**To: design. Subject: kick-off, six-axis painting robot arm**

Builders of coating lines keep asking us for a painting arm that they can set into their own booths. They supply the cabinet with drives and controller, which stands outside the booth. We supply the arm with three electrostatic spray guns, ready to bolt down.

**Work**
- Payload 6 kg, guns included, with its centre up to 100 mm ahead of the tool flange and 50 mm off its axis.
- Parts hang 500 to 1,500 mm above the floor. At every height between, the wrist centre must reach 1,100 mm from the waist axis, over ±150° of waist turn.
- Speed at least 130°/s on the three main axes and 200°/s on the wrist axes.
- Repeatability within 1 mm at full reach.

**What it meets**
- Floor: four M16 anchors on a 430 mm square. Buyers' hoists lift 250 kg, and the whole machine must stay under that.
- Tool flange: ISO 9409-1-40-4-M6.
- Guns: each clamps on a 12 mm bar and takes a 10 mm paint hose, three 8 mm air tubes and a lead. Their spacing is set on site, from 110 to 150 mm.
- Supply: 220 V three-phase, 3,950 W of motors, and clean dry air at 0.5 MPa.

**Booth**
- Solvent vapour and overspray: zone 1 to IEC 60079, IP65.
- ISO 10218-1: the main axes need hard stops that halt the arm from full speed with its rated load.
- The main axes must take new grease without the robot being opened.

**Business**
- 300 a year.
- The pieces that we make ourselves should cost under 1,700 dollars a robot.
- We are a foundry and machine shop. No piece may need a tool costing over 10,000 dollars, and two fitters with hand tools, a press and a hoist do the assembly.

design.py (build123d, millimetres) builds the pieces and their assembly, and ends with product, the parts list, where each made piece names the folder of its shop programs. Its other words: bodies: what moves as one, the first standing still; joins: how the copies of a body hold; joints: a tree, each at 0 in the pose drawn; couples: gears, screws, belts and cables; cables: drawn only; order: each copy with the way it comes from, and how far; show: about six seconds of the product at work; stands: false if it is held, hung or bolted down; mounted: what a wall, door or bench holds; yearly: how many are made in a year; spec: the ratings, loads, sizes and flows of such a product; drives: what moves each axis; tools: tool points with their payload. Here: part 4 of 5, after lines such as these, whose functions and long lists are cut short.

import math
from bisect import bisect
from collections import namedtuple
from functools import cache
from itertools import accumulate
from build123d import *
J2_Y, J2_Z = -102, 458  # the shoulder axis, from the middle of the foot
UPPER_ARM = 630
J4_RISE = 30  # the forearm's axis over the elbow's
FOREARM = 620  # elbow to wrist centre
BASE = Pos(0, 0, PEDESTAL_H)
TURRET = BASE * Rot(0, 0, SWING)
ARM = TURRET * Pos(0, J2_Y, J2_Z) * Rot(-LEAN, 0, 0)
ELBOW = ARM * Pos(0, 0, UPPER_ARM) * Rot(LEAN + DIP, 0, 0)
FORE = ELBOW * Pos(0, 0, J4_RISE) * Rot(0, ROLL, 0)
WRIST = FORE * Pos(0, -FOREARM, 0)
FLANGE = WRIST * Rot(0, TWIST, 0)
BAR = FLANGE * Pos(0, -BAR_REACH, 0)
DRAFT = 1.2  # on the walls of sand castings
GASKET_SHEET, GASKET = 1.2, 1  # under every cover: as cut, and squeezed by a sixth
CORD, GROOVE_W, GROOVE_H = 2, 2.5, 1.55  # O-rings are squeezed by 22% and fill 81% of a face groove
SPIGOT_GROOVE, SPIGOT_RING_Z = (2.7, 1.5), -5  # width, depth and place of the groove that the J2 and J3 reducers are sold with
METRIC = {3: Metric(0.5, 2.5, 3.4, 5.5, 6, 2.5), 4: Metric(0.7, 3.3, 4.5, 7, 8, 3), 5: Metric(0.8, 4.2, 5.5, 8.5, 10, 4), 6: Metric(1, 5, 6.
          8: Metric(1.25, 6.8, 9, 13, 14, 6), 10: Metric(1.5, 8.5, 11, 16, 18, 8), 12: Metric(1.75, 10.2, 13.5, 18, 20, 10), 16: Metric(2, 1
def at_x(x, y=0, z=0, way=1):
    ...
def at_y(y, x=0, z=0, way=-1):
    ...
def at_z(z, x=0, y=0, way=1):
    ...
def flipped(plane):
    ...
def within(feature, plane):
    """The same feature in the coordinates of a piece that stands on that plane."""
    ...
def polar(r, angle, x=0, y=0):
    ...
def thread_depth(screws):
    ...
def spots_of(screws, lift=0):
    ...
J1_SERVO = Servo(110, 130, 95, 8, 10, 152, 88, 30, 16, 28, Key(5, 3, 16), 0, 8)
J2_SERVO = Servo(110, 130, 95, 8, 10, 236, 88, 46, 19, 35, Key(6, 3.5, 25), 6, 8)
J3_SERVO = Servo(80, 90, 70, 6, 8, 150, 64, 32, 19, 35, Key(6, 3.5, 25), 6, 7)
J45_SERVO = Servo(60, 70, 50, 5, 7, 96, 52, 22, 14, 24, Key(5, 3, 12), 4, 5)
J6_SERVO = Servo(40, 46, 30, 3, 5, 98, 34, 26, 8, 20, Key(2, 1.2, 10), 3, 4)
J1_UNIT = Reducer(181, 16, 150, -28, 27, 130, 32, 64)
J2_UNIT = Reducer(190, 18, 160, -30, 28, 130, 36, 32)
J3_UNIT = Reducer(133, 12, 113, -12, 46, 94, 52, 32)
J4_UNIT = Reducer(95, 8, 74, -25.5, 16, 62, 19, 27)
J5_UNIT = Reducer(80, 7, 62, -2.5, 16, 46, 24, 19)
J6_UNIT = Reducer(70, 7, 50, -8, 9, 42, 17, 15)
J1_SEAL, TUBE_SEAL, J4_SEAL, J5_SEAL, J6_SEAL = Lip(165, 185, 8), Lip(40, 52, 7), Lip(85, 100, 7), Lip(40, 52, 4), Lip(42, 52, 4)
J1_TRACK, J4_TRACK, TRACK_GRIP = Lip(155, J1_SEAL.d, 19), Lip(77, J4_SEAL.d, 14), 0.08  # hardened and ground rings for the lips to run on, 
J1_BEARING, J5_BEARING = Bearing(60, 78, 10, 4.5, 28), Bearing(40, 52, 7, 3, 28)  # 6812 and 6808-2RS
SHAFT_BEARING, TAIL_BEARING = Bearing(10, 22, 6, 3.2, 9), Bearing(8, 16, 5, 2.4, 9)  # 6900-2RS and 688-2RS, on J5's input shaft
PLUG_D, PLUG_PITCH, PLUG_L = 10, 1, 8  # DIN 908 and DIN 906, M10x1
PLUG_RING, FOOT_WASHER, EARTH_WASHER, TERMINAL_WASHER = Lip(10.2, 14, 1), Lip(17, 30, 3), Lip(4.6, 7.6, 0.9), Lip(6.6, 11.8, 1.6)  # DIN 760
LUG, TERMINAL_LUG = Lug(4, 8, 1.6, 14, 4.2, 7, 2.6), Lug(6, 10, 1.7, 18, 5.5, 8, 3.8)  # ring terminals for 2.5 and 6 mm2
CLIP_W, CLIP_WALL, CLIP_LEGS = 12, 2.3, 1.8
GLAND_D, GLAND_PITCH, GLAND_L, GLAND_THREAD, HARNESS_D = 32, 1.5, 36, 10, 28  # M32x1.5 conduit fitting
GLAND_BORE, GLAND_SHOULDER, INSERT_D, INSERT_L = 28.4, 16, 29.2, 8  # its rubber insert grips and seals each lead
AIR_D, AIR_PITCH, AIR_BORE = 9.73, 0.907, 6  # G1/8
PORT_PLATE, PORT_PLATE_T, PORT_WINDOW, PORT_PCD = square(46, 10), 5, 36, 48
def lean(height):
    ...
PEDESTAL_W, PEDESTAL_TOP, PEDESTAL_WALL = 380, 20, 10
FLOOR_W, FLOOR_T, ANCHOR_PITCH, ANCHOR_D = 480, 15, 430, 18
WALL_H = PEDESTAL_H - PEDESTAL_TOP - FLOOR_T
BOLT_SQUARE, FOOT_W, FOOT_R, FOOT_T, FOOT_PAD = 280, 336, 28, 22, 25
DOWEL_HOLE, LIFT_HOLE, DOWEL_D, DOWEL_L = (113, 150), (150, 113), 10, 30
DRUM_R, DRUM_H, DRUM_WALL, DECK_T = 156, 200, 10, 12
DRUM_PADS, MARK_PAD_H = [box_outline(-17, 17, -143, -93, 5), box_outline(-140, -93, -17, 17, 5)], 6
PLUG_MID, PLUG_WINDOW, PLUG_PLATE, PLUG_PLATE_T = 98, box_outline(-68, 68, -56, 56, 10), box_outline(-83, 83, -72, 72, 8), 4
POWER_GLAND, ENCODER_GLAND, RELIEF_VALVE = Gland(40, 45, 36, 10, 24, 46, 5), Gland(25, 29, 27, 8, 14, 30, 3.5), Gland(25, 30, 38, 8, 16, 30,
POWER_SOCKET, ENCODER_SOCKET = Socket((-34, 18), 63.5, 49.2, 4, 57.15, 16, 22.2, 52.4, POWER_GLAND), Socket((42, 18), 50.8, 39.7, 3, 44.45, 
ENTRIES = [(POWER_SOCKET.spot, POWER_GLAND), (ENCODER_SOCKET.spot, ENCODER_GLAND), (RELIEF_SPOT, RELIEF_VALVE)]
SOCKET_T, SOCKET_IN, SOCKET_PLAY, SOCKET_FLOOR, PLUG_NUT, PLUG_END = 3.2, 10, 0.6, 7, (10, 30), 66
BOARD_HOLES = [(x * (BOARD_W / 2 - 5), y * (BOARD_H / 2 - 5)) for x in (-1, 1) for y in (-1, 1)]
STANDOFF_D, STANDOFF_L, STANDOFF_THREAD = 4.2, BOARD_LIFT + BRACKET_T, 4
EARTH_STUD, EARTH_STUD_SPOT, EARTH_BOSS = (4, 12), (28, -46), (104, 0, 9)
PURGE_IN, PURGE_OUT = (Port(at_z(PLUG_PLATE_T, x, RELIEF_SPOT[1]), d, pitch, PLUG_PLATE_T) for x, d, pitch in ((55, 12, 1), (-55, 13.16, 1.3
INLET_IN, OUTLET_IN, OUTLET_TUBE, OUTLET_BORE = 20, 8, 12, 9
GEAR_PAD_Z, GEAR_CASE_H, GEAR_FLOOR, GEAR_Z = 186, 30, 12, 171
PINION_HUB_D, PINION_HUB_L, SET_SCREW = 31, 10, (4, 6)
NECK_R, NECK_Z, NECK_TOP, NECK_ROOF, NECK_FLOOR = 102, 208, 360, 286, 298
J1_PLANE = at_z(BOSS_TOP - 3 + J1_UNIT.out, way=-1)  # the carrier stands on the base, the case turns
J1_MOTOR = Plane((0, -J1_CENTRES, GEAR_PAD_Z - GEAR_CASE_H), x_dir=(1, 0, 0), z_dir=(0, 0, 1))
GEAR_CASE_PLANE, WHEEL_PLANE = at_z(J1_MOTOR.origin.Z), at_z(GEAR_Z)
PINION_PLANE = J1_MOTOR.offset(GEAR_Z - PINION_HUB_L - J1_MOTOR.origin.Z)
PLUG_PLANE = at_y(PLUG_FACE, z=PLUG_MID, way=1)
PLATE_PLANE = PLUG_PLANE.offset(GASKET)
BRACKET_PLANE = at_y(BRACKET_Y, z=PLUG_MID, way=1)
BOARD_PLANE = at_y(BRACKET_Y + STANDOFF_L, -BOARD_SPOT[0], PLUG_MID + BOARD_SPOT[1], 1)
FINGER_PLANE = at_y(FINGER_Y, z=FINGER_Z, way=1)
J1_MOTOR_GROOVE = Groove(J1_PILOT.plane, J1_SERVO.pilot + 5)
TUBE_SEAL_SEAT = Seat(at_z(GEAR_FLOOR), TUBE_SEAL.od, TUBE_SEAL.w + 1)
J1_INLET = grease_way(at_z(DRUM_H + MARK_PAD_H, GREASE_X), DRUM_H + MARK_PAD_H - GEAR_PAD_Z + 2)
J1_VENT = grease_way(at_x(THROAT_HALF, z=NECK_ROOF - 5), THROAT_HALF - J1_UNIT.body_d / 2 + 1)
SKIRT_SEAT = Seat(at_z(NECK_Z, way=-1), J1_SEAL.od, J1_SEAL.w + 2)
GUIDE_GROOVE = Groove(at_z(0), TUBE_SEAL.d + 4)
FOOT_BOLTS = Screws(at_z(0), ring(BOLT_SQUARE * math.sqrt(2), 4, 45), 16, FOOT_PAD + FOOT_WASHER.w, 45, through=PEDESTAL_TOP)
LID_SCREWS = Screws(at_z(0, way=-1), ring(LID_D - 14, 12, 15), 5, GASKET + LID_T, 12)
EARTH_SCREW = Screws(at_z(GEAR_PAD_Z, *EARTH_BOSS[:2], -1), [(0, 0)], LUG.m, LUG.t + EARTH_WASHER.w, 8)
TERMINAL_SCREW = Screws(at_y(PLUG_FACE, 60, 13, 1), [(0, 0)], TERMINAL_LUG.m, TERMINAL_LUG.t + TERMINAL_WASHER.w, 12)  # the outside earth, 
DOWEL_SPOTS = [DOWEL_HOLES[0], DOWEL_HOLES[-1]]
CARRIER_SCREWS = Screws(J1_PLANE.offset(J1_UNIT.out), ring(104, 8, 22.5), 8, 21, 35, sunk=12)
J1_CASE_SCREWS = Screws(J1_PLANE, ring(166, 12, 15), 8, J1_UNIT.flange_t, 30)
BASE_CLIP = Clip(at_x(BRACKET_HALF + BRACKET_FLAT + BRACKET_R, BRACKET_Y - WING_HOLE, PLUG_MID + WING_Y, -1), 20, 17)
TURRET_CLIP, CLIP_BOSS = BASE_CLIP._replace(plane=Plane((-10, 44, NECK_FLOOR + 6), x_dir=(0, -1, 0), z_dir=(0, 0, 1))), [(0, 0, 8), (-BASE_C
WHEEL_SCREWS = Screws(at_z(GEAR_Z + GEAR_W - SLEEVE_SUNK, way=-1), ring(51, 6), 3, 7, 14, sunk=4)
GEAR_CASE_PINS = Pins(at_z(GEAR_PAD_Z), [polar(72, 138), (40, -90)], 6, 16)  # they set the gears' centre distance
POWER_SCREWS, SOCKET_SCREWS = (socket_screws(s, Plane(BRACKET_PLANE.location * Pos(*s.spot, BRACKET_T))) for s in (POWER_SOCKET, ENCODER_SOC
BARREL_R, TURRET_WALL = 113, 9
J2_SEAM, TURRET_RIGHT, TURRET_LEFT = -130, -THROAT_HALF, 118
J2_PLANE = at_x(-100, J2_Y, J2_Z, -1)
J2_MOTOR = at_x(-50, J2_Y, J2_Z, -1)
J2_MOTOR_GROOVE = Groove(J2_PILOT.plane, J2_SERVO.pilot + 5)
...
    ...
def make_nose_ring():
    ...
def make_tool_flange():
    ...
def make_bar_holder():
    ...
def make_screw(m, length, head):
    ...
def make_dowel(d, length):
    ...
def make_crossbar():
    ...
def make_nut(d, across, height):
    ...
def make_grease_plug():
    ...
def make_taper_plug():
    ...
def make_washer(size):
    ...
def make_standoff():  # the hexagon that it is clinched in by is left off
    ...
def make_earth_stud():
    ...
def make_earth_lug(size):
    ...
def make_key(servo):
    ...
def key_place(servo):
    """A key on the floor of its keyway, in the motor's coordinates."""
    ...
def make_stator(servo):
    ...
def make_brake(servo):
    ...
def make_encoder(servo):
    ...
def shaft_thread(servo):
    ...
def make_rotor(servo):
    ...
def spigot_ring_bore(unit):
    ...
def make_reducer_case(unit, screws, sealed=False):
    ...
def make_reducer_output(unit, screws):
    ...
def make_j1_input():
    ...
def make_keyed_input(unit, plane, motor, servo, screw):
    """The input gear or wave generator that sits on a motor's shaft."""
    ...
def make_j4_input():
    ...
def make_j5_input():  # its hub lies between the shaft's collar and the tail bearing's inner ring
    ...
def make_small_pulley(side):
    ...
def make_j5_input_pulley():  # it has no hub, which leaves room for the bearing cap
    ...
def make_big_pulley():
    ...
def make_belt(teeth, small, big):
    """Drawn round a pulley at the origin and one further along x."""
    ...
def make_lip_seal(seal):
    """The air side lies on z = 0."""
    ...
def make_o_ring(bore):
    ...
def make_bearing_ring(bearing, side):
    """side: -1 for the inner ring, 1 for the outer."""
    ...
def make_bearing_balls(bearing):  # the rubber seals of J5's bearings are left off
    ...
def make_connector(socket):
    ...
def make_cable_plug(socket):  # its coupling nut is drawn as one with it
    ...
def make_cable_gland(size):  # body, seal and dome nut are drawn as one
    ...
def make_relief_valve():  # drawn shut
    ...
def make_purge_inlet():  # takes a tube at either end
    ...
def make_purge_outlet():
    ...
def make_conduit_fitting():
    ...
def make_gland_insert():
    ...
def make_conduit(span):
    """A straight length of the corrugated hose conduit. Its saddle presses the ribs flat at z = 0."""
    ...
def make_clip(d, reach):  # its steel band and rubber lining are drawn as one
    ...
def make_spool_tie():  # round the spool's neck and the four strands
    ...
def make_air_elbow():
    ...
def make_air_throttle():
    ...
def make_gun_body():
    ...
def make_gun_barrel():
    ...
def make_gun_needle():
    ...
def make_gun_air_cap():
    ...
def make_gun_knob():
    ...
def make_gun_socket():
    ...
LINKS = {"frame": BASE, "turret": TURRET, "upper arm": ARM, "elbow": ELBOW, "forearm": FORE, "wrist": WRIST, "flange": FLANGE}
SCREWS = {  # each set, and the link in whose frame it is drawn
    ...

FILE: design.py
    "J3 case screw": ("elbow", J3_CASE_SCREWS), "J3 motor screw": ("elbow", J3_MOTOR_SCREWS), "J3 end screw": ("elbow", J3_END_SCREW),
    "Elbow cover screw": ("elbow", COVER_SCREWS), "Collar screw": ("elbow", COLLAR_SCREWS), "J4 case screw": ("elbow", J4_CASE_SCREWS),
    "J4 motor screw": ("elbow", J4_MOTOR_SCREWS), "J4 plate screw": ("elbow", J4_PLATE_SCREWS), "J4 end screw": ("elbow", J4_END_SCREW), "Jack screw": ("elbow", JACK_SCREW),
    "Big pulley screw": ("elbow", BIG_PULLEY_SCREWS), "Elbow saddle screw": ("elbow", ELBOW_SADDLE_SCREWS), "Elbow port screw": ("elbow", ELBOW_PORT_SCREWS),
    "J4 output screw": ("forearm", within(J4_OUT_SCREWS, at_z(J4_RISE))), "Liner screw": ("forearm", within(LINER_SCREWS, at_z(J4_RISE))),
    "Tube screw": ("forearm", TUBE_SCREWS), "J5 case screw": ("forearm", J5_CASE_SCREWS),
    "J5 motor screw": ("forearm", J5_MOTOR_SCREWS), "J5 plate screw": ("forearm", J5_PLATE_SCREWS), "J5 end screw": ("forearm", J5_END_SCREW),
    "J5 input screw": ("forearm", J5_INPUT_SCREW), "Trunnion screw": ("forearm", TRUNNION_SCREWS), "Belt cover screw": ("forearm", LEFT_SCREWS),
    "Cable cover screw": ("forearm", RIGHT_SCREWS),
    "J5 output screw": ("wrist", J5_OUT_SCREWS), "J6 motor screw": ("wrist", J6_MOTOR_SCREWS), "J6 end screw": ("wrist", J6_END_SCREW), "Nose screw": ("wrist", NOSE_SCREWS),
    "Wrist earth screw": ("wrist", WRIST_EARTH), "Spool arm screw": ("wrist", SPOOL_ARM_SCREW), "Spool screw": ("wrist", SPOOL_SCREW),
    "J6 output screw": ("flange", J6_OUT_SCREWS), "Holder screw": ("flange", HOLDER_SCREWS)}


def put(frame, plane):
    return frame * plane.location


def heads(name):
    link, screws = SCREWS[name]
    return [LINKS[link] * spot for spot in spots_of(screws, screws.grip)]


def screw_of(name):
    screws = SCREWS[name][1]
    return make_screw(screws.m, screws.length, screws.head)


def xyz(vector):
    return [round(v, 4) + 0.0 for v in vector]


def toward(place, x=0, y=0, z=1):
    return xyz((place * Pos(x, y, z)).position - place.position)


def via(link, *points):
    """Points of a route in a link's frame: (x, y, z), or (x, y, z, heading)."""
    return [(link, (LINKS[link] * Pos(p[:3])).position, Vector(toward(LINKS[link], *p[3])) if p[3:] else None) for p in points]


def mouth(link, place, heading=1, out=0):
    """The end of a route at a socket whose z looks along the cable: 1 leaves it, -1 arrives."""
    return [(link, (place * Pos(0, 0, out)).position, Vector(toward(place, z=heading)))]


def headed(route):
    return [(link, p, (way or (route[min(k + 1, len(route) - 1)][1] - p).normalized() + (p - route[max(k - 1, 0)][1]).normalized()).normalized()) for k, (link, p, way) in enumerate(route)]


def backward(route):
    return [(link, p, -way) for link, p, way in route[::-1]]


def bend(point, way, r):
    """An arc from a point of a route until it heads that way, in steps of 30 degrees or less."""
    link, p, start = point
    turn, inward = start.get_angle(way), way - start * way.dot(start)
    steps = math.ceil((turn - 1) / 30)
    ends = [polar(1, turn * k / steps) for k in range(1, steps + 1)]
    return [point, *((link, p + (start * sin + inward.normalized() * (1 - cos)) * r, start * cos + inward.normalized() * sin) for cos, sin in ends)]


def spliced(r, *runs):
    """Joins these runs of a route, each to the next by two bends of that radius and a straight."""
    route = headed(runs[0])
    for run in map(headed, runs[1:]):
        (_, a, leaves), (_, b, arrives) = route[-1], run[0]
        way = (b - a).normalized()
        for _ in range(30):
            before, after = (heading * r * math.tan(math.radians(way.get_angle(heading) / 2)) for heading in (leaves, arrives))
            way = (way * 3 + (b - after - a - before).normalized()).normalized()
        route = route[:-1] + bend(route[-1], way, r) + backward(bend(backward(run)[-1], -way, r)) + run[1:]
    return route


def clipped(link, clip):
    """Where a bundle enters and leaves its clip."""
    place = put(LINKS[link], clip.plane) * Pos(-clip.reach, 0, clip.d / 2 + CLIP_WALL) * Rot(90, 0, 0)
    return mouth(link, place, 1, -CLIP_W / 2) + mouth(link, place, 1, CLIP_W / 2)


def strand(route, r, angle, side=(1, 0, 0)):
    """One cable's own line in a bundle that follows the route. Its angle counts from that side, where the route begins."""
    out, side, (a, b) = [], Vector(side), polar(r, angle)
    for link, p, way in route:
        side = (side - way * side.dot(way)).normalized() if not out else side.rotate(Axis((0, 0, 0), out[-1][2].cross(way) + side * 1e-9), out[-1][2].get_angle(way))
        out.append((link, p + side * a + way.cross(side) * b, way))
    return out


M1, M2, M3, M4, M5, M6 = put(BASE, J1_MOTOR), put(TURRET, J2_MOTOR), put(ELBOW, J3_MOTOR), put(ELBOW, J4_MOTOR), put(FORE, J5_MOTOR), put(WRIST, J6_MOTOR)
M4_CASE, M6_CASE = M4 * Rot(0, 0, 90), M6 * Rot(0, 0, -90)  # J4's plugs look to the right, and J6's lie on top
PINION = put(BASE, PINION_PLANE)
PLUGGED = [*(put(ARM, p.plane) for p in ARM_PORTS), put(FORE, BELT_PORT.plane)]
VENTS = [put(link, p.plane) for link, p in ((TURRET, J1_VENT), (BASE, J1_INLET), (TURRET, J2_VENT), (ELBOW, J3_VENT))]
SOCKETS = [put(BASE, screws.plane) for screws in (POWER_SCREWS, SOCKET_SCREWS)]
INLET, OUTLET = (put(put(BASE, PLATE_PLANE), p.plane) for p in (PURGE_IN, PURGE_OUT))
GLANDS = [put(BASE, PLATE_PLANE) * Pos(*spot, PLUG_PLATE_T) for spot, _ in ENTRIES]  # the power gland, the encoder gland and the relief valve
LOCKNUTS = [put(place, at_z(-PLUG_PLATE_T, way=-1)) for place in GLANDS]
TERMINAL = put(BASE, TERMINAL_SCREW.plane) * Rot(0, 0, 180)
INPUT, SPOOL = put(FORE, J5_INPUT), put(WRIST, SPOOL_PLANE)
FORK_LUGS = [FORE * spot * Rot(0, 0, 180) for spot in spots_of(FORK_EARTH)]
EARTH_LUGS = [put(BASE, EARTH_SCREW.plane) * Rot(0, 0, 90), put(BASE, PLATE_PLANE) * Pos(EARTH_STUD_SPOT) * Rot(0, 180, 90),  # on the base, and inside the connector plate
              put(TURRET, TURRET_EARTH.plane) * Rot(0, 0, 90), put(ELBOW, ELBOW_EARTH.plane) * Rot(0, 0, 90), FORK_LUGS[0],
              put(TURRET, TURRET_BOND.plane) * Rot(0, 0, -30), put(ARM, ARM_BOND.plane) * Rot(0, 0, 90), put(FLANGE, HOLDER_EARTH.plane) * Rot(0, 0, 90),
              FORK_LUGS[1], put(WRIST, WRIST_EARTH.plane) * Rot(0, 0, 90)]
STOP_PADS = [*(put(TURRET, s.plane) for s in STOP_SCREWS), *(put(ARM, face) for face in ELBOW_STOP_FACES)]
PORTS = [put(TURRET, TURRET_PORT), put(ELBOW, ELBOW_PORT)]
FITTINGS = [port * Pos(0, 0, GASKET + PORT_PLATE_T) for port in PORTS]
MARKS = [put(BASE, at_z(DRUM_H + MARK_PAD_H, y=-NECK_R - 6)), put(TURRET, at_y(-NECK_R, z=NECK_Z + 14.5)),
         put(TURRET, at_y(J2_Y - BARREL_R + lean(-J2_SEAM - 6), J2_SEAM + 6, J2_Z)) * Rot(0, -DRAFT, 90), put(ARM, at_y(lean(ARM_PARTING + J2_SEAM - 7) - LOW_HUB.r, J2_SEAM - 7)) * Rot(0, DRAFT, 90),
         put(ARM, at_y(lean(ARM_PARTING + TOP_HUB.face - 4.5) - TOP_HUB.r, TOP_HUB.face - 4.5, UPPER_ARM)) * Rot(0, DRAFT, 90), put(FORE, at_y(-FOREARM - RIGHT_R, -FORK_GAP - 4)) * Rot(0, 0, 90)]
SADDLES = [put(ARM, ARM_SADDLE), put(ELBOW, ELBOW_SADDLE)]
CONDUITS = [saddle * Pos(0, 0, CONDUIT_D / 2) * Rot(turn, 0, 0) for saddle, turn in zip(SADDLES, (90, -90))]
BEARING, WHEEL_BEARING = put(WRIST, BEARING_HOLE.plane), BASE * Pos(0, 0, GEAR_PAD_Z)
AIR_ELBOWS = [*(put(gun, TRIGGER_PORT) * Rot(0, 0, turn) for gun, turn in zip(GUNS, TRIGGER_TURNS)), *(put(FORE, p.plane) * Rot(0, 0, PURGE_TURN) for p in PURGE_PORTS)]
AIR_THROTTLES = [put(gun, port) for gun in GUNS for port in THROTTLES]
NUTS = [put(frame, at_x(side * half, way=side)) for frame, half in ((BAR, POST_FLATS / 2), *((gun, GUN_W / 2) for gun in GUNS)) for side in (-1, 1)]
X, Y, Z = Vector(1, 0, 0), Vector(0, 1, 0), Vector(0, 0, 1)
CUFF = via("upper arm", *((x, y, z, Vector(-1, 1, 4).normalized()) for x, y, z in ((-208, 8, 530), (-214, 14, 554))))  # round the conduit, where it leaves the arm
HARNESS_CONDUIT = headed([*mouth("turret", FITTINGS[0], 1, GLAND_L), *via("turret", (-238, -4, 312), (-294, -54, 352)), *via("upper arm", (-272, -2, 8), (-222, 4, 100), (-208, 0, 220, Z), (-200, 0, 470, Z)),
                          *CUFF, *via("upper arm", (-226, 26, 600)), *via("elbow", (-226, 48, 30), (-205, 2, 82)), *mouth("elbow", FITTINGS[1], -1, GLAND_L)])
TO_ELBOW, LAY_SIDE = [*mouth("turret", FITTINGS[0], 1, -GLAND_THREAD), *HARNESS_CONDUIT, *mouth("elbow", FITTINGS[1], -1, -GLAND_THREAD)], -Z


def dowels(frame, pins):
    return [frame * spot * make_dowel(pins.d, pins.length) for spot in spots_of(pins, -pins.length / 2)]


def in_groove(frame, groove):
    return put(frame, groove.plane.offset(-GROOVE_H / 2))

def in_gland(fitting):
    """A gland's insert, turned so that each hole meets its lead."""
    k = min(range(len(TO_ELBOW)), key=lambda n: (TO_ELBOW[n][1] - (fitting * Pos(0, 0, GLAND_L)).position).length)
    _, middle, way = TO_ELBOW[k]
    return Plane((fitting * Pos(0, 0, GLAND_SHOULDER + INSERT_L / 2)).position, strand(TO_ELBOW, 1, 0, LAY_SIDE)[k][1] - middle, way).location


if __name__ == "__main__":
    wall, pad, saddle = make_pedestal_wall(), make_stop_pad(), make_saddle()
    assembly = Compound(children=[
        Location() * make_floor_plate(),  # Floor plate-1
        *[put(Rot(0, 0, 90 * k), at_y(PEDESTAL_WALL - PEDESTAL_W / 2, z=FLOOR_T + WALL_H / 2)) * wall for k in range(4)],  # Pedestal wall
        BASE * make_pedestal_top(),  # Pedestal top-1
        *[BASE * Pos(*spot, -DOWEL_L / 2) * make_dowel(DOWEL_D, DOWEL_L) for spot in DOWEL_SPOTS],  # Foot dowel
        BASE * make_base(),  # Base-1
        BASE * Pos(0, 0, DRUM_H) * make_seal_track(J1_TRACK),  # J1 seal track-1
        *[BASE * spot * make_washer(FOOT_WASHER) for spot in spots_of(FOOT_BOLTS, FOOT_PAD)],  # Foot washer
        put(BASE, LID_SCREWS.plane) * make_lid_gasket(),  # Lid gasket-1
        put(BASE, LID_SCREWS.plane.offset(GASKET)) * make_base_lid(),  # Base lid-1
        put(BASE, PLUG_PLANE) * make_connector_gasket(),  # Connector gasket-1
        put(BASE, PLATE_PLANE) * make_connector_plate(),  # Connector plate-1
        put(BASE, BRACKET_PLANE) * make_socket_bracket(),  # Socket bracket-1
        SOCKETS[0] * make_connector(POWER_SOCKET),  # Power connector-1
        SOCKETS[1] * make_connector(ENCODER_SOCKET),  # Encoder connector-1
        SOCKETS[0] * make_cable_plug(POWER_SOCKET),  # Power plug-1
        SOCKETS[1] * make_cable_plug(ENCODER_SOCKET),  # Encoder plug-1
        GLANDS[0] * make_cable_gland(POWER_GLAND),  # Power gland-1
        GLANDS[1] * make_cable_gland(ENCODER_GLAND),  # Encoder gland-1
        GLANDS[2] * make_relief_valve(),  # Relief valve-1
        LOCKNUTS[0] * make_nut(POWER_GLAND.d, POWER_GLAND.nut_across, POWER_GLAND.nut_h),  # Power gland nut-1
        *[place * make_nut(ENCODER_GLAND.d, ENCODER_GLAND.nut_across, ENCODER_GLAND.nut_h) for place in LOCKNUTS[1:]],  # Gland nut
        TERMINAL * make_earth_lug(TERMINAL_LUG),  # Terminal lug-1
        TERMINAL * Pos(0, 0, TERMINAL_LUG.t) * make_washer(TERMINAL_WASHER),  # Terminal washer-1
        INLET * make_purge_inlet(),  # Purge inlet-1
        OUTLET * make_purge_outlet(),  # Purge outlet-1
        EARTH_LUGS[1] * Pos(0, 0, -PLUG_PLATE_T) * make_earth_stud(),  # Earth stud-1
        *[place * make_earth_lug(LUG) for place in EARTH_LUGS],  # Earth lug
        *[place * Pos(0, 0, LUG.t) * make_washer(EARTH_WASHER) for place in EARTH_LUGS],  # Earth washer
        EARTH_LUGS[1] * Pos(0, 0, EARTH_SCREW.grip) * make_nut(EARTH_STUD[0], 7, 3.2),  # Earth nut-1
        *[put(BASE, BOARD_PLANE) * Pos(*spot, -STANDOFF_L) * make_standoff() for spot in BOARD_HOLES],  # Standoff
        put(BASE, BOARD_PLANE) * make_battery_board(),  # Battery board-1
        put(BASE, GEAR_CASE_PLANE) * make_gear_case(),  # Gear case-1
        *dowels(BASE, GEAR_CASE_PINS),  # Gear case dowel
        put(BASE, GEAR_CASE_PLANE) * Pos(0, 0, GEAR_FLOOR - TUBE_SEAL_SEAT.depth) * make_lip_seal(TUBE_SEAL),  # Guide seal-1
        M1 * make_stator(J1_SERVO),  # J1 stator-1
        M1 * make_brake(J1_SERVO),  # J1 brake-1
        M1 * make_encoder(J1_SERVO),  # J1 encoder-1
        M1 * make_rotor(J1_SERVO),  # J1 rotor-1
        PINION * make_j1_pinion(),  # J1 pinion-1
        put(PINION, at_y(-J1_SERVO.shaft_d / 2 - SET_SCREW[1], z=PINION_HUB_L / 2)) * make_screw(*SET_SCREW, "none"),  # Set screw-1
        put(BASE, WHEEL_PLANE) * make_j1_wheel(),  # J1 wheel-1
        put(BASE, J1_PLANE) * make_j1_input(),  # J1 reducer input-1
        WHEEL_BEARING * make_bearing_ring(J1_BEARING, -1),  # J1 bearing inner ring-1
        WHEEL_BEARING * make_bearing_balls(J1_BEARING),  # J1 bearing balls-1
        WHEEL_BEARING * make_bearing_ring(J1_BEARING, 1),  # J1 bearing outer ring-1
        put(BASE, J1_PLANE) * make_reducer_output(J1_UNIT, within(CARRIER_SCREWS, J1_PLANE)),  # J1 reducer carrier-1
        put(TURRET, J1_PLANE) * make_reducer_case(J1_UNIT, within(J1_CASE_SCREWS, J1_PLANE)),  # J1 reducer case-1
        TURRET * make_turret(),  # Turret-1
        put(TURRET, FINGER_PLANE) * make_stop_finger(),  # Stop finger-1
        TURRET * Pos(0, 0, NECK_Z + SKIRT_SEAT.depth - J1_SEAL.w) * make_lip_seal(J1_SEAL),  # J1 seal-1
        TURRET * Pos(0, 0, NECK_ROOF) * make_cable_guide(),  # Cable guide-1
        TURRET * Pos(0, 0, NECK_FLOOR) * make_guide_bush(),  # Guide bush-1
        M2 * make_stator(J2_SERVO),  # J2 stator-1
        M2 * make_brake(J2_SERVO),  # J2 brake-1
        M2 * make_encoder(J2_SERVO),  # J2 encoder-1
        M2 * make_rotor(J2_SERVO),  # J2 rotor-1
        put(TURRET, J2_PLANE) * make_keyed_input(J2_UNIT, J2_PLANE, J2_MOTOR, J2_SERVO, J2_END_SCREW),  # J2 reducer input-1
        put(TURRET, J2_PLANE) * make_reducer_case(J2_UNIT, within(J2_CASE_SCREWS, J2_PLANE), True),  # J2 reducer case-1
        put(ARM, J2_ON_ARM) * make_reducer_output(J2_UNIT, within(J2_OUT_SCREWS, J2_ON_ARM)),  # J2 reducer output-1
        put(TURRET, HATCH_PLANE) * make_hatch_gasket(),  # Hatch gasket-1
        put(TURRET, HATCH_PLANE.offset(GASKET)) * make_hatch(),  # Hatch-1
        put(TURRET, at_x(TURRET_LEFT)) * make_shoulder_gasket(),  # Shoulder gasket-1
        put(TURRET, CAP_PLANE) * make_shoulder_cap(),  # Shoulder cap-1
        ARM * make_upper_arm(),  # Upper arm-1
        put(ARM, J3_ON_ARM) * make_reducer_output(J3_UNIT, within(J3_OUT_SCREWS, J3_ON_ARM)),  # J3 reducer output-1
        put(ELBOW, J3_PLANE) * make_reducer_case(J3_UNIT, within(J3_CASE_SCREWS, J3_PLANE), True),  # J3 reducer case-1
        put(ELBOW, J3_PLANE) * make_keyed_input(J3_UNIT, J3_PLANE, J3_MOTOR, J3_SERVO, J3_END_SCREW),  # J3 reducer input-1
        M3 * make_stator(J3_SERVO),  # J3 stator-1
        M3 * make_brake(J3_SERVO),  # J3 brake-1
        M3 * make_encoder(J3_SERVO),  # J3 encoder-1
        M3 * make_rotor(J3_SERVO),  # J3 rotor-1
        ELBOW * make_elbow_housing(),  # Elbow housing-1
        put(ELBOW, at_x(ELBOW_LEFT)) * make_elbow_gasket(),  # Elbow gasket-1
        put(ELBOW, COVER_PLANE) * make_elbow_cover(),  # Elbow cover-1
        put(ELBOW, J4_PLATE_PLANE) * make_j4_motor_plate(),  # J4 motor plate-1
        *[place * make_stator(J45_SERVO) for place in (M4_CASE, M5)],  # Forearm stator
        *[place * make_brake(J45_SERVO) for place in (M4_CASE, M5)],  # Forearm brake
        *[place * make_encoder(J45_SERVO) for place in (M4_CASE, M5)],  # Forearm encoder
        *[place * make_rotor(J45_SERVO) for place in (M4, M5)],  # Forearm rotor
        M4 * make_small_pulley(-1),  # Small pulley-1
        M5 * make_small_pulley(1),  # J5 motor pulley-1
        put(ELBOW, J4_WHEEL) * make_big_pulley(),  # Big pulley-1
        M4 * Pos(0, 0, BELT_MID - BELT_W / 2) * make_belt(J4_BELT_TEETH, SMALL_TEETH, BIG_TEETH),  # J4 belt-1
        put(ELBOW, COLLAR_PLANE) * make_collar(),  # Collar-1
        *dowels(ELBOW, COLLAR_PINS),  # Collar dowel
        put(ELBOW, J4_PLANE) * make_j4_input(),  # J4 reducer input-1
        put(ELBOW, J4_PLANE) * make_reducer_case(J4_UNIT, within(J4_CASE_SCREWS, J4_PLANE)),  # J4 reducer case-1
        put(FORE, HUB_ON_FOREARM.offset(-J4_UNIT.out)) * make_reducer_output(J4_UNIT, within(J4_OUT_SCREWS, J4_PLANE)),  # J4 reducer output-1
        put(ELBOW, flipped(COLLAR_PLANE.offset(COLLAR_L - J4_SEAL_SEAT.depth + J4_SEAL.w))) * make_lip_seal(J4_SEAL),  # J4 seal-1
        put(FORE, HUB_ON_FOREARM) * make_j4_hub(),  # J4 hub-1
        put(FORE, flipped(HUB_ON_FOREARM.offset(HUB_NECK))) * make_seal_track(J4_TRACK),  # J4 seal track-1
        *dowels(FORE, TUBE_PIN),  # Tube dowel
        put(FORE, HUB_ON_FOREARM) * make_cable_liner(),  # Cable liner-1
        FORE * make_forearm(),  # Forearm-1
        M5 * make_j5_motor_plate(),  # J5 motor plate-1
        M5 * Pos(0, 0, BELT_MID - BELT_W / 2) * make_belt(J5_BELT_TEETH, SMALL_TEETH, SMALL_TEETH),  # J5 belt-1
        INPUT * make_j5_input(),  # J5 reducer input-1
        INPUT * make_j5_shaft(),  # J5 shaft-1
        INPUT * make_j5_input_pulley(),  # J5 input pulley-1
        put(FORE, J5_CAP_PLANE) * make_j5_bearing_cap(),  # J5 bearing cap-1
        INPUT * Pos(0, 0, COLLAR_TOP) * make_bearing_ring(SHAFT_BEARING, -1),  # J5 shaft bearing inner ring-1
        INPUT * Pos(0, 0, COLLAR_TOP) * make_bearing_balls(SHAFT_BEARING),  # J5 shaft bearing balls-1
        INPUT * Pos(0, 0, COLLAR_TOP) * make_bearing_ring(SHAFT_BEARING, 1),  # J5 shaft bearing outer ring-1
        INPUT * Pos(0, 0, SHAFT_FOOT) * make_bearing_ring(TAIL_BEARING, -1),  # J5 tail bearing inner ring-1
        INPUT * Pos(0, 0, SHAFT_FOOT) * make_bearing_balls(TAIL_BEARING),  # J5 tail bearing balls-1
        INPUT * Pos(0, 0, SHAFT_FOOT) * make_bearing_ring(TAIL_BEARING, 1),  # J5 tail bearing outer ring-1
        put(FORE, J5_PLANE) * make_reducer_case(J5_UNIT, within(J5_CASE_SCREWS, J5_PLANE)),  # J5 reducer case-1
        put(WRIST, J5_ON_WRIST) * make_reducer_output(J5_UNIT, within(J5_OUT_SCREWS, J5_ON_WRIST)),  # J5 reducer output-1
        put(FORE, TRUNNION_SEAT.plane) * make_trunnion(),  # Trunnion-1
        BEARING * make_bearing_ring(J5_BEARING, -1),  # J5 bearing inner ring-1
        BEARING * make_bearing_balls(J5_BEARING),  # J5 bearing balls-1
        BEARING * make_bearing_ring(J5_BEARING, 1),  # J5 bearing outer ring-1
        put(WRIST, flipped(BEARING_SEAT.plane)) * make_lip_seal(J5_SEAL),  # J5 seal-1
        put(FORE, at_x(FORK_LEFT)) * make_belt_gasket(),  # Belt gasket-1
        put(FORE, LEFT_PLANE) * make_belt_cover(),  # Belt cover-1
        put(FORE, RIGHT_PLANE) * make_cable_gasket(),  # Cable gasket-1
        put(FORE, RIGHT_PLANE) * make_cable_cover(),  # Cable cover-1
        WRIST * make_wrist_housing(),  # Wrist housing-1
        put(WRIST, NOSE_SEAT.plane) * make_j6_adapter(),  # J6 adapter-1
        put(WRIST, SPOOL_ARM_PLANE) * make_spool_arm(),  # Spool arm-1
        SPOOL * make_spool(),  # Spool-1
        SPOOL * Pos(0, 0, SPOOL_TIE_Z) * make_spool_tie(),  # Spool tie-1
        M6_CASE * make_stator(J6_SERVO),  # J6 stator-1
        M6_CASE * make_brake(J6_SERVO),  # J6 brake-1
        M6_CASE * make_encoder(J6_SERVO),  # J6 encoder-1
        M6 * make_rotor(J6_SERVO),  # J6 rotor-1
        put(WRIST, J6_PLANE) * make_keyed_input(J6_UNIT, J6_PLANE, J6_MOTOR, J6_SERVO, J6_END_SCREW),  # J6 reducer input-1
        put(WRIST, J6_PLANE) * make_reducer_case(J6_UNIT, within(NOSE_SCREWS, J6_PLANE)),  # J6 reducer case-1
        put(FLANGE, J6_PLANE) * make_reducer_output(J6_UNIT, within(J6_OUT_SCREWS, J6_PLANE)),  # J6 reducer output-1
        put(WRIST, J6_PLANE) * make_nose_ring(),  # Nose ring-1
        put(WRIST, flipped(J6_PLANE.offset(NOSE_RING_L))) * make_lip_seal(J6_SEAL),  # J6 seal-1
        put(FLANGE, TOOL_PLANE) * make_tool_flange(),  # Tool flange-1
        put(FLANGE, HOLDER_PLANE) * Pos(*TOOL_PIN_SPOT, -TOOL_PIN) * make_dowel(TOOL_PIN, 2 * TOOL_PIN),  # Tool dowel-1
        put(FLANGE, HOLDER_PLANE) * make_bar_holder(),  # Bar holder-1
        put(BAR, at_x(BAR_END)) * make_crossbar(),  # Crossbar-1
        *[place * make_nut(BAR_D, 18, NUT_H) for place in NUTS],  # Bar nut
        *[gun * make_gun_body() for gun in GUNS],  # Gun body
        *[gun * make_gun_barrel() for gun in GUNS],  # Gun barrel
        *[put(gun, at_y(NEEDLE_SLOT[0], z=NEEDLE_Z - 2, way=1)) * make_gun_needle() for gun in GUNS],  # Gun needle
        *[put(gun, at_y(GUN_NOSE, z=NOZZLE_Z)) * Rot(0, 0, turn) * make_gun_air_cap() for gun, turn in zip(GUNS, HORN_TURNS)],  # Gun air cap
        *[put(gun, at_y(GUN_BACK, z=NEEDLE_Z, way=1)) * make_gun_knob() for gun in GUNS],  # Gun knob
        *[put(gun, LEAD_SOCKET) * make_gun_socket() for gun in GUNS],  # Gun socket
        *[place * make_air_elbow() for place in AIR_ELBOWS],  # Air elbow
        *[place * make_air_throttle() for place in AIR_THROTTLES],  # Air throttle
        *[place * key_place(J45_SERVO) * make_key(J45_SERVO) for place in (M4, M5)],  # Pulley key
        INPUT * key_place(J5_SHAFT) * make_key(J5_SHAFT),  # J5 input key-1
        INPUT * key_place(WAVE_SEAT) * make_key(WAVE_SEAT),  # J5 wave key-1
        M1 * key_place(J1_SERVO) * make_key(J1_SERVO),  # Pinion key-1
        *[place * key_place(J2_SERVO) * make_key(J2_SERVO) for place in (M2, M3)],  # Input key
        M6 * key_place(J6_SERVO) * make_key(J6_SERVO),  # J6 key-1
        *[place * make_o_ring(J1_MOTOR_GROOVE.bore) for place in (in_groove(put(BASE, GEAR_CASE_PLANE), J1_MOTOR_GROOVE), in_groove(TURRET, J2_MOTOR_GROOVE))],  # Big motor ring
        in_groove(ELBOW, J3_MOTOR_GROOVE) * make_o_ring(J3_MOTOR_GROOVE.bore),  # J3 motor ring-1
        in_groove(WRIST, J6_MOTOR_GROOVE) * make_o_ring(J6_MOTOR_GROOVE.bore),  # J6 motor ring-1
        in_groove(TURRET * Pos(0, 0, NECK_ROOF), GUIDE_GROOVE) * make_o_ring(GUIDE_GROOVE.bore),  # Guide ring-1
        *[in_groove(ARM, groove) * make_o_ring(groove.bore) for groove in OUTPUT_GROOVES],  # Output ring
        put(TURRET, J2_PLANE.offset(SPIGOT_RING_Z)) * make_o_ring(spigot_ring_bore(J2_UNIT)),  # J2 case ring-1
        put(ELBOW, J3_PLANE.offset(SPIGOT_RING_Z)) * make_o_ring(spigot_ring_bore(J3_UNIT)),  # J3 case ring-1
        *[place * make_washer(PLUG_RING) for place in PLUGGED],  # Plug ring
        *[place * Pos(0, 0, PLUG_RING.w) * make_grease_plug() for place in PLUGGED],  # Grease plug
        *[place * make_taper_plug() for place in VENTS],  # Vent plug
        *[put(ELBOW, p.plane) * make_taper_plug() for p in ACCESS_PORTS],  # Access plug
        put(ELBOW, SIGHT_PORT.plane) * make_taper_plug(),  # Sight plug-1
        *[place * pad for place in STOP_PADS],  # Stop pad
        *[place * make_zero_mark() for place in MARKS],  # Zero mark
        *[place * make_port_gasket() for place in PORTS],  # Port gasket
        *[place * Pos(0, 0, GASKET) * make_port_plate() for place in PORTS],  # Port plate
        *[place * make_conduit_fitting() for place in FITTINGS],  # Conduit fitting

        *[in_gland(place) * make_gland_insert() for place in FITTINGS],  # Gland insert
        *[put(link, clip.plane) * make_clip(clip.d, clip.reach) for link, clip in ((BASE, BASE_CLIP), (TURRET, TURRET_CLIP))],  # Harness clip
        *[put(link, clip.plane) * make_clip(clip.d, clip.reach) for link, clip in ((ELBOW, ELBOW_CLIP), (FORE, ROOT_CLIP))],  # Forearm clip
        put(FORE, CHEEK_CLIP.plane) * make_clip(CHEEK_CLIP.d, CHEEK_CLIP.reach),  # Cheek clip-1
        *[place * saddle for place in SADDLES],  # Saddle
        CONDUITS[0] * make_conduit(ARM_CONDUIT),  # Arm conduit-1
        CONDUITS[1] * make_conduit(ELBOW_CONDUIT),  # Elbow conduit-1
        *[head * screw_of("Foot bolt") for head in heads("Foot bolt")],  # Foot bolt
        *[head * screw_of("Lid screw") for head in heads("Lid screw")],  # Lid screw
        *[head * screw_of("Earth screw") for head in heads("Earth screw")],  # Earth screw
        *[head * screw_of("Carrier screw") for head in heads("Carrier screw")],  # Carrier screw
        *[head * screw_of("Wheel screw") for head in heads("Wheel screw")],  # Wheel screw
        *[head * screw_of("Gear case screw") for head in heads("Gear case screw")],  # Gear case screw
        *[head * screw_of("J1 motor screw") for head in heads("J1 motor screw")],  # J1 motor screw
        *[head * screw_of("Connector plate screw") for head in heads("Connector plate screw")],  # Connector plate screw
        *[head * screw_of("Power connector screw") for head in heads("Power connector screw")],  # Power connector screw
        *[head * screw_of("Connector screw") for head in heads("Connector screw")],  # Connector screw
        *[head * screw_of("Board screw") for head in heads("Board screw")],  # Board screw
        *[head * screw_of("Bracket screw") for head in heads("Bracket screw")],  # Bracket screw
        *[head * screw_of("Terminal screw") for head in heads("Terminal screw")],  # Terminal screw
        *[head * screw_of("Base clip screw") for head in heads("Base clip screw")],  # Base clip screw
        *[head * screw_of("Turret clip screw") for head in heads("Turret clip screw")],  # Turret clip screw
        *[head * screw_of("Elbow clip screw") for head in heads("Elbow clip screw")],  # Elbow clip screw
        *[head * screw_of("Root clip screw") for head in heads("Root clip screw")],  # Root clip screw
        *[head * screw_of("Cheek clip screw") for head in heads("Cheek clip screw")],  # Cheek clip screw
        *[head * screw_of("Finger screw") for head in heads("Finger screw")],  # Finger screw
        *[head * screw_of("J1 case screw") for head in heads("J1 case screw")],  # J1 case screw
        *[head * screw_of("Guide screw") for head in heads("Guide screw")],  # Guide screw
        *[head * screw_of("J2 case screw") for head in heads("J2 case screw")],  # J2 case screw
        *[head * screw_of("J2 motor screw") for head in heads("J2 motor screw")],  # J2 motor screw
        *[head * screw_of("J2 end screw") for head in heads("J2 end screw")],  # J2 end screw
        *[head * screw_of("Cap screw") for head in heads("Cap screw")],  # Cap screw
        *[head * screw_of("Front stop screw") for head in heads("Front stop screw")],  # Front stop screw
        *[head * screw_of("Rear stop screw") for head in heads("Rear stop screw")],  # Rear stop screw
        *[head * screw_of("Hatch screw") for head in heads("Hatch screw")],  # Hatch screw
        *[head * screw_of("Turret port screw") for head in heads("Turret port screw")],  # Turret port screw
        *[head * screw_of("Turret earth screw") for head in heads("Turret earth screw")],  # Turret earth screw
        *[head * screw_of("Elbow earth screw") for head in heads("Elbow earth screw")],  # Elbow earth screw
        *[head * screw_of("Forearm earth screw") for head in heads("Forearm earth screw")],  # Forearm earth screw
        *[head * screw_of("Turret bond screw") for head in heads("Turret bond screw")],  # Turret bond screw
        *[head * screw_of("Arm bond screw") for head in heads("Arm bond screw")],  # Arm bond screw
        *[head * screw_of("Holder earth screw") for head in heads("Holder earth screw")],  # Holder earth screw
        *[head * screw_of("J2 output screw") for head in heads("J2 output screw")],  # J2 output screw
        *[head * screw_of("J3 output screw") for head in heads("J3 output screw")],  # J3 output screw
        *[head * screw_of("Arm saddle screw") for head in heads("Arm saddle screw")],  # Arm saddle screw
        *[head * screw_of("Elbow stop screw") for head in heads("Elbow stop screw")],  # Elbow stop screw
        *[head * screw_of("Elbow back stop screw") for head in heads("Elbow back stop screw")],  # Elbow back stop screw
        *[head * screw_of("J3 case screw") for head in heads("J3 case screw")],  # J3 case screw
        *[head * screw_of("J3 motor screw") for head in heads("J3 motor screw")],  # J3 motor screw
        *[head * screw_of("J3 end screw") for head in heads("J3 end screw")],  # J3 end screw
        *[head * screw_of("Elbow cover screw") for head in heads("Elbow cover screw")],  # Elbow cover screw
        *[head * screw_of("Collar screw") for head in heads("Collar screw")],  # Collar screw
        *[head * screw_of("J4 case screw") for head in heads("J4 case screw")],  # J4 case screw
        *[head * screw_of("J4 motor screw") for head in heads("J4 motor screw")],  # J4 motor screw
        *[head * screw_of("J4 plate screw") for head in heads("J4 plate screw")],  # J4 plate screw
        *[head * screw_of("J4 end screw") for head in heads("J4 end screw")],  # J4 end screw
        *[head * screw_of("Jack screw") for head in heads("Jack screw")],  # Jack screw
        *[head * screw_of("Big pulley screw") for head in heads("Big pulley screw")],  # Big pulley screw
        *[head * screw_of("Elbow saddle screw") for head in heads("Elbow saddle screw")],  # Elbow saddle screw
        *[head * screw_of("Elbow port screw") for head in heads("Elbow port screw")],  # Elbow port screw
        *[head * screw_of("J4 output screw") for head in heads("J4 output screw")],  # J4 output screw
        *[head * screw_of("Liner screw") for head in heads("Liner screw")],  # Liner screw
        *[head * screw_of("Tube screw") for head in heads("Tube screw")],  # Tube screw
        *[head * screw_of("J5 case screw") for head in heads("J5 case screw")],  # J5 case screw
        *[head * screw_of("J5 motor screw") for head in heads("J5 motor screw")],  # J5 motor screw
        *[head * screw_of("J5 plate screw") for head in heads("J5 plate screw")],  # J5 plate screw
        *[head * screw_of("J5 end screw") for head in heads("J5 end screw")],  # J5 end screw
        *[head * screw_of("J5 input screw") for head in heads("J5 input screw")],  # J5 input screw
        *[head * screw_of("Trunnion screw") for head in heads("Trunnion screw")],  # Trunnion screw
        *[head * screw_of("Belt cover screw") for head in heads("Belt cover screw")],  # Belt cover screw
        *[head * screw_of("Cable cover screw") for head in heads("Cable cover screw")],  # Cable cover screw
        *[head * screw_of("J5 output screw") for head in heads("J5 output screw")],  # J5 output screw
        *[head * screw_of("J6 motor screw") for head in heads("J6 motor screw")],  # J6 motor screw
        *[head * screw_of("J6 end screw") for head in heads("J6 end screw")],  # J6 end screw
        *[head * screw_of("Nose screw") for head in heads("Nose screw")],  # Nose screw
        *[head * screw_of("Wrist earth screw") for head in heads("Wrist earth screw")],  # Wrist earth screw
        *[head * screw_of("Spool arm screw") for head in heads("Spool arm screw")],  # Spool arm screw
        *[head * screw_of("Spool screw") for head in heads("Spool screw")],  # Spool screw
        *[head * screw_of("J6 output screw") for head in heads("J6 output screw")],  # J6 output screw
        *[head * screw_of("Holder screw") for head in heads("Holder screw")],  # Holder screw
    ])


# ================================================================ what the pieces are
BLUE, GREY, BLACK = "#1226c8 gloss paint", "#4a4d50 paint", "black plastic"
STANDARDS = {"cap": "ISO4762", "button": "ISO7380", "flat": "ISO10642", "none": "ISO4026"}
IRON, CAST, STEEL, ALLOY = "ductile iron", "aluminium A356", "mild steel S235", "aluminium 6061-T6"


def made(material, finish, *names):
    return {name: {"folder": name.lower().replace(" ", "_"), "material": material, "finish": finish} for name in names}


def bought(what, material, finish, grams, **more):
    return {"bought": what, "material": material, "finish": finish, "grams": grams, **more}


def female(*sets):
    return [{"male": False, "d": s.m, "pitch": METRIC[s.m].pitch, "from": xyz(mouth.position), "to": xyz(end.position)}
            for s in sets for mouth, end in zip(spots_of(s), spots_of(s, -thread_depth(s)))]


def male(d, pitch, length):
    return [{"male": True, "d": d, "pitch": pitch, "from": [0, 0, 0], "to": [0, 0, -length]}]


def coupling(socket, outside):
    """The thread between a receptacle and its plug's nut."""
    return [{"male": outside, "d": socket.thread_d, "pitch": round(25.4 / socket.threads, 3), "from": [0, 0, SOCKET_T + socket.front], "to": [0, 0, PLUG_NUT[0]]}]


def cable_gland(size, grams):
    return bought(f"cable gland M{size.d}x{GLAND_PITCH}, Ex e, IP68, with O-ring and strain relief, for a cable of {size.cable}", "brass C360", "nickel", grams, threads=male(size.d, GLAND_PITCH, size.thread))


def locknut(size, grams):
    return bought(f"locknut M{size.d}x{GLAND_PITCH} for cable glands", "brass C360", "nickel", grams, threads=[{"male": False, "d": size.d, "pitch": GLAND_PITCH, "from": [0, 0, 0], "to": [0, 0, size.nut_h]}])


def p_clip(clip, grams):
    return bought(f"rubber-lined P-clip DIN 3016-1, {clip.d} x {CLIP_W}, for M5", "zinc steel", "zinc steel", grams)


def servo_unit(name, servo, watts, grams):
    what = f"AC servo motor, {servo.frame} frame, 220 V {watts} W 3000 rpm, with shaft oil seal, thermistor, 24 V brake and 17-bit multi-turn encoder"
    return {f"{name} stator": bought(what, "steel", "black paint", round(0.56 * grams)), f"{name} brake": bought(what, "steel", "dark grey paint", round(0.17 * grams)),
            f"{name} encoder": bought(what, "aluminium", BLACK, round(0.05 * grams)),
            f"{name} rotor": bought(what, "steel", "bright steel", round(0.22 * grams), threads=female(shaft_thread(servo)) if servo.end_m else [])}


def reducer_unit(axis, what, grams, out_screws, in_screws=(), output="output"):
    return {f"{axis} reducer case": bought(what, "bearing steel", "grey steel", grams[0]),
            f"{axis} reducer {output}": bought(what, "bearing steel", "bright steel", grams[1], threads=female(out_screws)),
            f"{axis} reducer input": bought(what, "alloy steel", "blackened steel", grams[2], threads=female(*in_screws))}


def lip_seal(seal, grams):
    return bought(f"rotary shaft seal {seal.d} x {seal.od} x {seal.w}, type A, FKM", "rubber FKM", "black rubber", grams)


def o_ring(bore):
    return {"bought": f"ORING {bore}x{CORD}", "material": "rubber NBR", "finish": "black rubber"}


def ball_bearing(axis, what, grams):
    return {f"{axis} bearing inner ring": bought(what, "bearing steel", "ground steel", grams[0]), f"{axis} bearing outer ring": bought(what, "bearing steel", "ground steel", grams[1]),
            f"{axis} bearing balls": bought(what, "steel balls in a brass cage", "brass", grams[2])}


def parallel_key(servo, grams):
    return bought(f"parallel key DIN6885 A {servo.key.w} x {servo.key.w} x {servo.key.length}", "steel C45", "bright steel", grams)


def timing_belt(teeth, grams):
    return bought(f"timing belt round-tooth 3 mm, {BELT_W} wide, endless, {teeth * BELT_PITCH} long, {teeth} teeth", "rubber", "black rubber", grams, flexible=True)


J1_RATIO, J2_RATIO, J3_RATIO, J4_RATIO, J5_RATIO, J6_RATIO = 36.57, 121, 105, 50, 80, 50
GUN = "automatic air-atomising electrostatic spray gun, 60 kV, with built-in cascade"
GUN_PORTS = [{"male": False, "d": AIR_D, "pitch": AIR_PITCH, "from": xyz(p.origin), "to": xyz(p.offset(-AIR_THREAD - 2).origin)} for p in (TRIGGER_PORT, *THROTTLES)]
# Before they are machined, the iron castings are stress relieved and the aluminium ones hardened to T6; their programs leave that out
# Screws are class 12.9 on motors, reducers and the stop finger, and 8.8 elsewhere; the crossbar is class 10.9. All but the earth screws and nut go in with medium threadlocker,
#   which also seals the threads that run through a wall. Machined faces that meet without a gasket or an O-ring get anaerobic flange sealant. Neither is a piece
PIECES = {
    **made(STEEL, GREY, "Floor plate", "Pedestal wall", "Pedestal top"),
    **made(IRON, BLUE, "Base", "Turret"),
    **made(CAST, BLUE, "Shoulder cap", "Upper arm", "Elbow housing", "Elbow cover", "Collar", "Forearm", "Belt cover", "Cable cover", "Wrist housing"),
    **made(STEEL, BLUE, "Connector plate", "Base lid", "Stop finger"),
    **made(STEEL, "zinc steel", "J4 motor plate", "J5 motor plate", "Socket bracket", "Spool arm"),
    **made("stainless steel 304", "stainless steel", "Saddle"),
    **made("rubber FKM", "black rubber", "Connector gasket", "Shoulder gasket", "Elbow gasket", "Belt gasket", "Cable gasket", "Hatch gasket", "Port gasket", "Lid gasket"),
    **made("aluminium 5052-H32", BLUE, "Hatch"), **made("aluminium 5052-H32", "aluminium", "Zero mark"),
    **made("FR4", "green", "Battery board"),
    **made("case-hardening steel 16MnCr5", "bright steel", "J1 pinion", "J1 wheel"),
    **made("steel C45", "bright steel", "Cable guide", "Trunnion", "J5 shaft"),
    **made("stainless steel 303", "stainless steel", "Tool flange"), **made("stainless steel 420", "ground steel", "J1 seal track", "J4 seal track"),
    **made(ALLOY, "aluminium", "Gear case", "Bar holder", "J5 bearing cap"),
    **made(ALLOY, BLUE, "J4 hub", "J6 adapter", "Nose ring", "Port plate"),
    **made("acetal (POM)", "white plastic", "Cable liner", "Guide bush", "Spool"),
    **made("TPU", "#6f7a4a plastic", "Stop pad"),
    **servo_unit("J1", J1_SERVO, 1200, 5500), **servo_unit("J2", J2_SERVO, 1500, 7600), **servo_unit("J3", J3_SERVO, 750, 3200),
    **servo_unit("Forearm", J45_SERVO, 200, 1200), **servo_unit("J6", J6_SERVO, 100, 550),
    **reducer_unit("J1", f"cycloidal reducer, hollow, size 27C, {J1_RATIO} to 1", (2600, 5100, 800), within(CARRIER_SCREWS, J1_PLANE), [within(WHEEL_SCREWS, J1_PLANE)], "carrier"),
    **reducer_unit("J2", f"cycloidal reducer, size 40E, {J2_RATIO} to 1, 412 N m", (3300, 5700, 280), within(J2_OUT_SCREWS, J2_ON_ARM)),
    **reducer_unit("J3", f"cycloidal reducer, size 25N, {J3_RATIO} to 1, 245 N m", (1300, 2500, 280), within(J3_OUT_SCREWS, J3_ON_ARM)),
    **reducer_unit("J4", f"strain wave reducer, size 20 with hollow input shaft and crossed roller bearing, {J4_RATIO} to 1, 25 N m", (500, 720, 110), within(J4_OUT_SCREWS, J4_PLANE), [within(BIG_PULLEY_SCREWS, J4_PLANE)]),
    **reducer_unit("J5", f"strain wave reducer, size 17, hat type of standard length, with crossed roller bearing, {J5_RATIO} to 1, 22 N m", (300, 225, 45), within(J5_OUT_SCREWS, J5_ON_WRIST)),
    **reducer_unit("J6", f"strain wave reducer, size 14, hat type of standard length, with crossed roller bearing, {J6_RATIO} to 1, 5.4 N m", (185, 200, 25), within(J6_OUT_SCREWS, J6_PLANE)),
    **{name: bought(f"timing pulley round-tooth 3 mm, {SMALL_TEETH} teeth, bore 14 with keyway, one flange at the {end}", ALLOY, "aluminium", 22) for name, end in (("Small pulley", "hub"), ("J5 motor pulley", "outer end"))},
    "J5 input pulley": bought(f"timing pulley round-tooth 3 mm, {SMALL_TEETH} teeth, bore {J5_SHAFT.shaft_d} with keyway, no hub, one flange", ALLOY, "aluminium", 19),
    "Big pulley": bought(f"timing pulley round-tooth 3 mm, {BIG_TEETH} teeth, one flange, for a hollow unit 20", ALLOY, "aluminium", 45),
    "J4 belt": timing_belt(J4_BELT_TEETH, 4.3), "J5 belt": timing_belt(J5_BELT_TEETH, 8.5),
    "J1 seal": lip_seal(J1_SEAL, 95), "Guide seal": lip_seal(TUBE_SEAL, 12), "J4 seal": lip_seal(J4_SEAL, 32), "J5 seal": lip_seal(J5_SEAL, 6), "J6 seal": lip_seal(J6_SEAL, 6),
    **ball_bearing("J1", "thin section bearing 60 x 78 x 10, radial, 11.4 kN", (42.7, 48.6, 11.9)),
    **ball_bearing("J5", "thin section bearing 40 x 52 x 7, radial, 3.4 kN, sealed on both sides", (13.3, 15.1, 3.5)),
    **ball_bearing("J5 shaft", "deep groove ball bearing 6900-2RS, 10 x 22 x 6, 2.7 kN", (3.1, 4.9, 1.5)), **ball_bearing("J5 tail", "deep groove ball bearing 688-2RS, 8 x 16 x 5, 1.25 kN", (1.2, 1.9, 0.7)),
    "Pinion key": parallel_key(J1_SERVO, 2.9), "Input key": parallel_key(J2_SERVO, 6.7), "Pulley key": parallel_key(J45_SERVO, 2.1), "J6 key": parallel_key(J6_SERVO, 0.3),
    "J5 input key": parallel_key(J5_SHAFT, 0.5), "J5 wave key": parallel_key(WAVE_SEAT, 0.3),
    "Power connector": bought("circular flange connector MIL-DTL-5015, size 36-10, 48 poles, 500 V 13 A, keyed", "aluminium", "#4b5135 paint", 130, threads=coupling(POWER_SOCKET, True)),
    "Encoder connector": bought("circular flange connector MIL-DTL-5015, size 28-21, 37 poles, 500 V 13 A, keyed", "aluminium", "#4b5135 paint", 80, threads=coupling(ENCODER_SOCKET, True)),
    "Power plug": bought("circular cable plug MIL-DTL-5015, size 36-10, 48 poles, 500 V 13 A, keyed, with cable clamp", "aluminium", "#4b5135 paint", 230, threads=coupling(POWER_SOCKET, False)),
    "Encoder plug": bought("circular cable plug MIL-DTL-5015, size 28-21, 37 poles, 500 V 13 A, keyed, with cable clamp", "aluminium", "#4b5135 paint", 140, threads=coupling(ENCODER_SOCKET, False)),
    "Power gland": cable_gland(POWER_GLAND, 190), "Encoder gland": cable_gland(ENCODER_GLAND, 65), "Power gland nut": locknut(POWER_GLAND, 24), "Gland nut": locknut(ENCODER_GLAND, 8),
    "Relief valve": bought(f"pressure relief valve M{RELIEF_VALVE.d}x{GLAND_PITCH} for purged enclosures, with O-ring and spark arrestor, opens at 20 kPa, 300 l/min at 25 kPa", "stainless steel 303", "stainless steel", 130,
                           threads=male(RELIEF_VALVE.d, GLAND_PITCH, RELIEF_VALVE.thread)),
    "Purge inlet": bought("push-in bulkhead fitting M12x1, 4 mm tube at both ends, 10 bar", "brass C360", "nickel", 22, threads=male(PURGE_IN.d, PURGE_IN.pitch, INLET_IN)),
    "Purge outlet": bought("push-in pneumatic fitting G1/4, 12 mm tube, straight, 10 bar", "brass C360", "nickel", 32, threads=male(PURGE_OUT.d, PURGE_OUT.pitch, OUTLET_IN)),
    "Grease plug": bought("screw plug DIN908 M10x1, steel, hexagon socket 5", STEEL, BLUE, 7.3, threads=male(PLUG_D, PLUG_PITCH, PLUG_L)),
    "Plug ring": bought("flat sealing ring DIN 7603 10 x 14 x 1, copper, for M10", "copper, annealed", "copper", 0.64),
    **{name: bought("taper screw plug DIN906 M10x1, steel, hexagon socket 5", STEEL, BLUE, 3.9, threads=male(PLUG_D, PLUG_PITCH, PLUG_L)) for name in ("Vent plug", "Access plug", "Sight plug")},
    "Big motor ring": o_ring(J1_MOTOR_GROOVE.bore), "J3 motor ring": o_ring(J3_MOTOR_GROOVE.bore), "J6 motor ring": o_ring(J6_MOTOR_GROOVE.bore), "Guide ring": o_ring(GUIDE_GROOVE.bore),
    "Output ring": o_ring(OUTPUT_GROOVES[0].bore), "J2 case ring": o_ring(spigot_ring_bore(J2_UNIT)), "J3 case ring": o_ring(spigot_ring_bore(J3_UNIT)),
    "Earth lug": bought("bare ring terminal 2.5 mm2, M4", "copper, tinned", "tin", 1.2), "Earth washer": bought("spring lock washer M4, DIN 127 B, 4.1 x 7.6 x 0.9", "zinc steel", "zinc steel", 0.19),
    "Terminal lug": bought("bare ring terminal 6 mm2, M6", "copper, tinned", "tin", 2.1), "Terminal washer": bought("spring lock washer M6, DIN 127 B, 6.1 x 11.8 x 1.6", "zinc steel", "zinc steel", 0.83),
    "Earth stud": {"bought": "STUD M{}x{}".format(*EARTH_STUD)}, "Earth nut": {"bought": f"ISO4032 M{EARTH_STUD[0]}"}, "Foot washer": {"bought": f"ISO7089 M{FOOT_BOLTS.m}", "finish": "zinc steel"},
    "Conduit fitting": bought(f"conduit fitting M32x1.5 with cable gland, for corrugated conduit {HARNESS_D}", "PA6", BLACK, 30, threads=male(GLAND_D, GLAND_PITCH, GLAND_THREAD)),
    "Gland insert": bought("slit sealing insert for cable gland M32, 15 holes", "rubber NBR", "black rubber", 5),
    "Arm conduit": bought(f"corrugated conduit {CONDUIT_D}, polyamide", "PA6", BLACK, 110), "Elbow conduit": bought(f"corrugated conduit {CONDUIT_D}, polyamide", "PA6", BLACK, 55),
    "Harness clip": p_clip(BASE_CLIP, 10), "Forearm clip": p_clip(ELBOW_CLIP, 7), "Cheek clip": p_clip(CHEEK_CLIP, 6), "Spool tie": bought(f"cable tie {SPOOL_TIE_W} x 100", "PA6", BLACK, 0.3, flexible=True),
    "Air elbow": bought("long push-in elbow for 8 mm air tube, thread G1/8", "pbt", BLACK, 14, threads=male(AIR_D, AIR_PITCH, AIR_THREAD)),
    "Air throttle": bought("push-in banjo throttle G1/8, 8 mm tube, 10 bar", "pbt", BLACK, 20, threads=male(AIR_D, AIR_PITCH, AIR_THREAD)),
    "Gun body": bought(GUN, "acetal (POM)", "#f1f1ea plastic", 250, threads=GUN_PORTS), "Gun barrel": bought(GUN, "PA6", "#e9e5cc plastic", 200),
    "Gun needle": bought(GUN, "stainless steel 304", "stainless steel", 6), "Gun air cap": bought(GUN, "acetal (POM)", BLACK, 45),
    "Gun knob": bought(GUN, "brass C360", "brass", 60), "Gun socket": bought(GUN, "brass C360", "nickel", 12),
    "Crossbar": {"bought": f"ROD M{BAR_D}x{BAR_L}", "finish": "zinc steel"}, "Bar nut": {"bought": f"ISO4032 M{BAR_D}", "finish": "blackened steel"},
    "Foot dowel": {"bought": f"ISO2338 {DOWEL_D}x{DOWEL_L}"}, "Tool dowel": {"bought": f"ISO2338 {TOOL_PIN}x{2 * TOOL_PIN}"},
    **{name: {"bought": f"ISO2338 {pins.d}x{pins.length}"} for name, pins in (("Gear case dowel", GEAR_CASE_PINS), ("Collar dowel", COLLAR_PINS), ("Tube dowel", TUBE_PIN))},
    "Standoff": bought(f"press-in board spacer, M3 blind thread, {STANDOFF_L} long, zinc-plated steel", "zinc steel", "zinc steel", 0.94,
                       threads=[{"male": False, "d": 3, "pitch": 0.5, "from": [0, 0, STANDOFF_L], "to": [0, 0, STANDOFF_L - STANDOFF_THREAD]}]),
    "Set screw": {"bought": "ISO4026 M{}x{}".format(*SET_SCREW)},
    **{name: {"bought": f"{STANDARDS[s.head] if METRIC[s.m].socket else 'ISO4017'} M{s.m}x{s.length}"} for name, (_, s) in SCREWS.items()}}
for painted in ("Cap screw", "Hatch screw", "Turret port screw", "Elbow port screw", "J2 output screw", "J3 output screw", "Elbow cover screw", "Collar screw", "Tube screw", "Belt cover screw", "Cable cover screw", "Nose screw", "Finger screw"):
    PIECES[painted]["finish"] = BLUE  # the robot gets its top coat after assembly
for bright in ("Foot bolt", "Arm saddle screw", "Elbow saddle screw", "Holder screw", "Terminal screw"):
    PIECES[bright]["finish"] = "zinc steel"
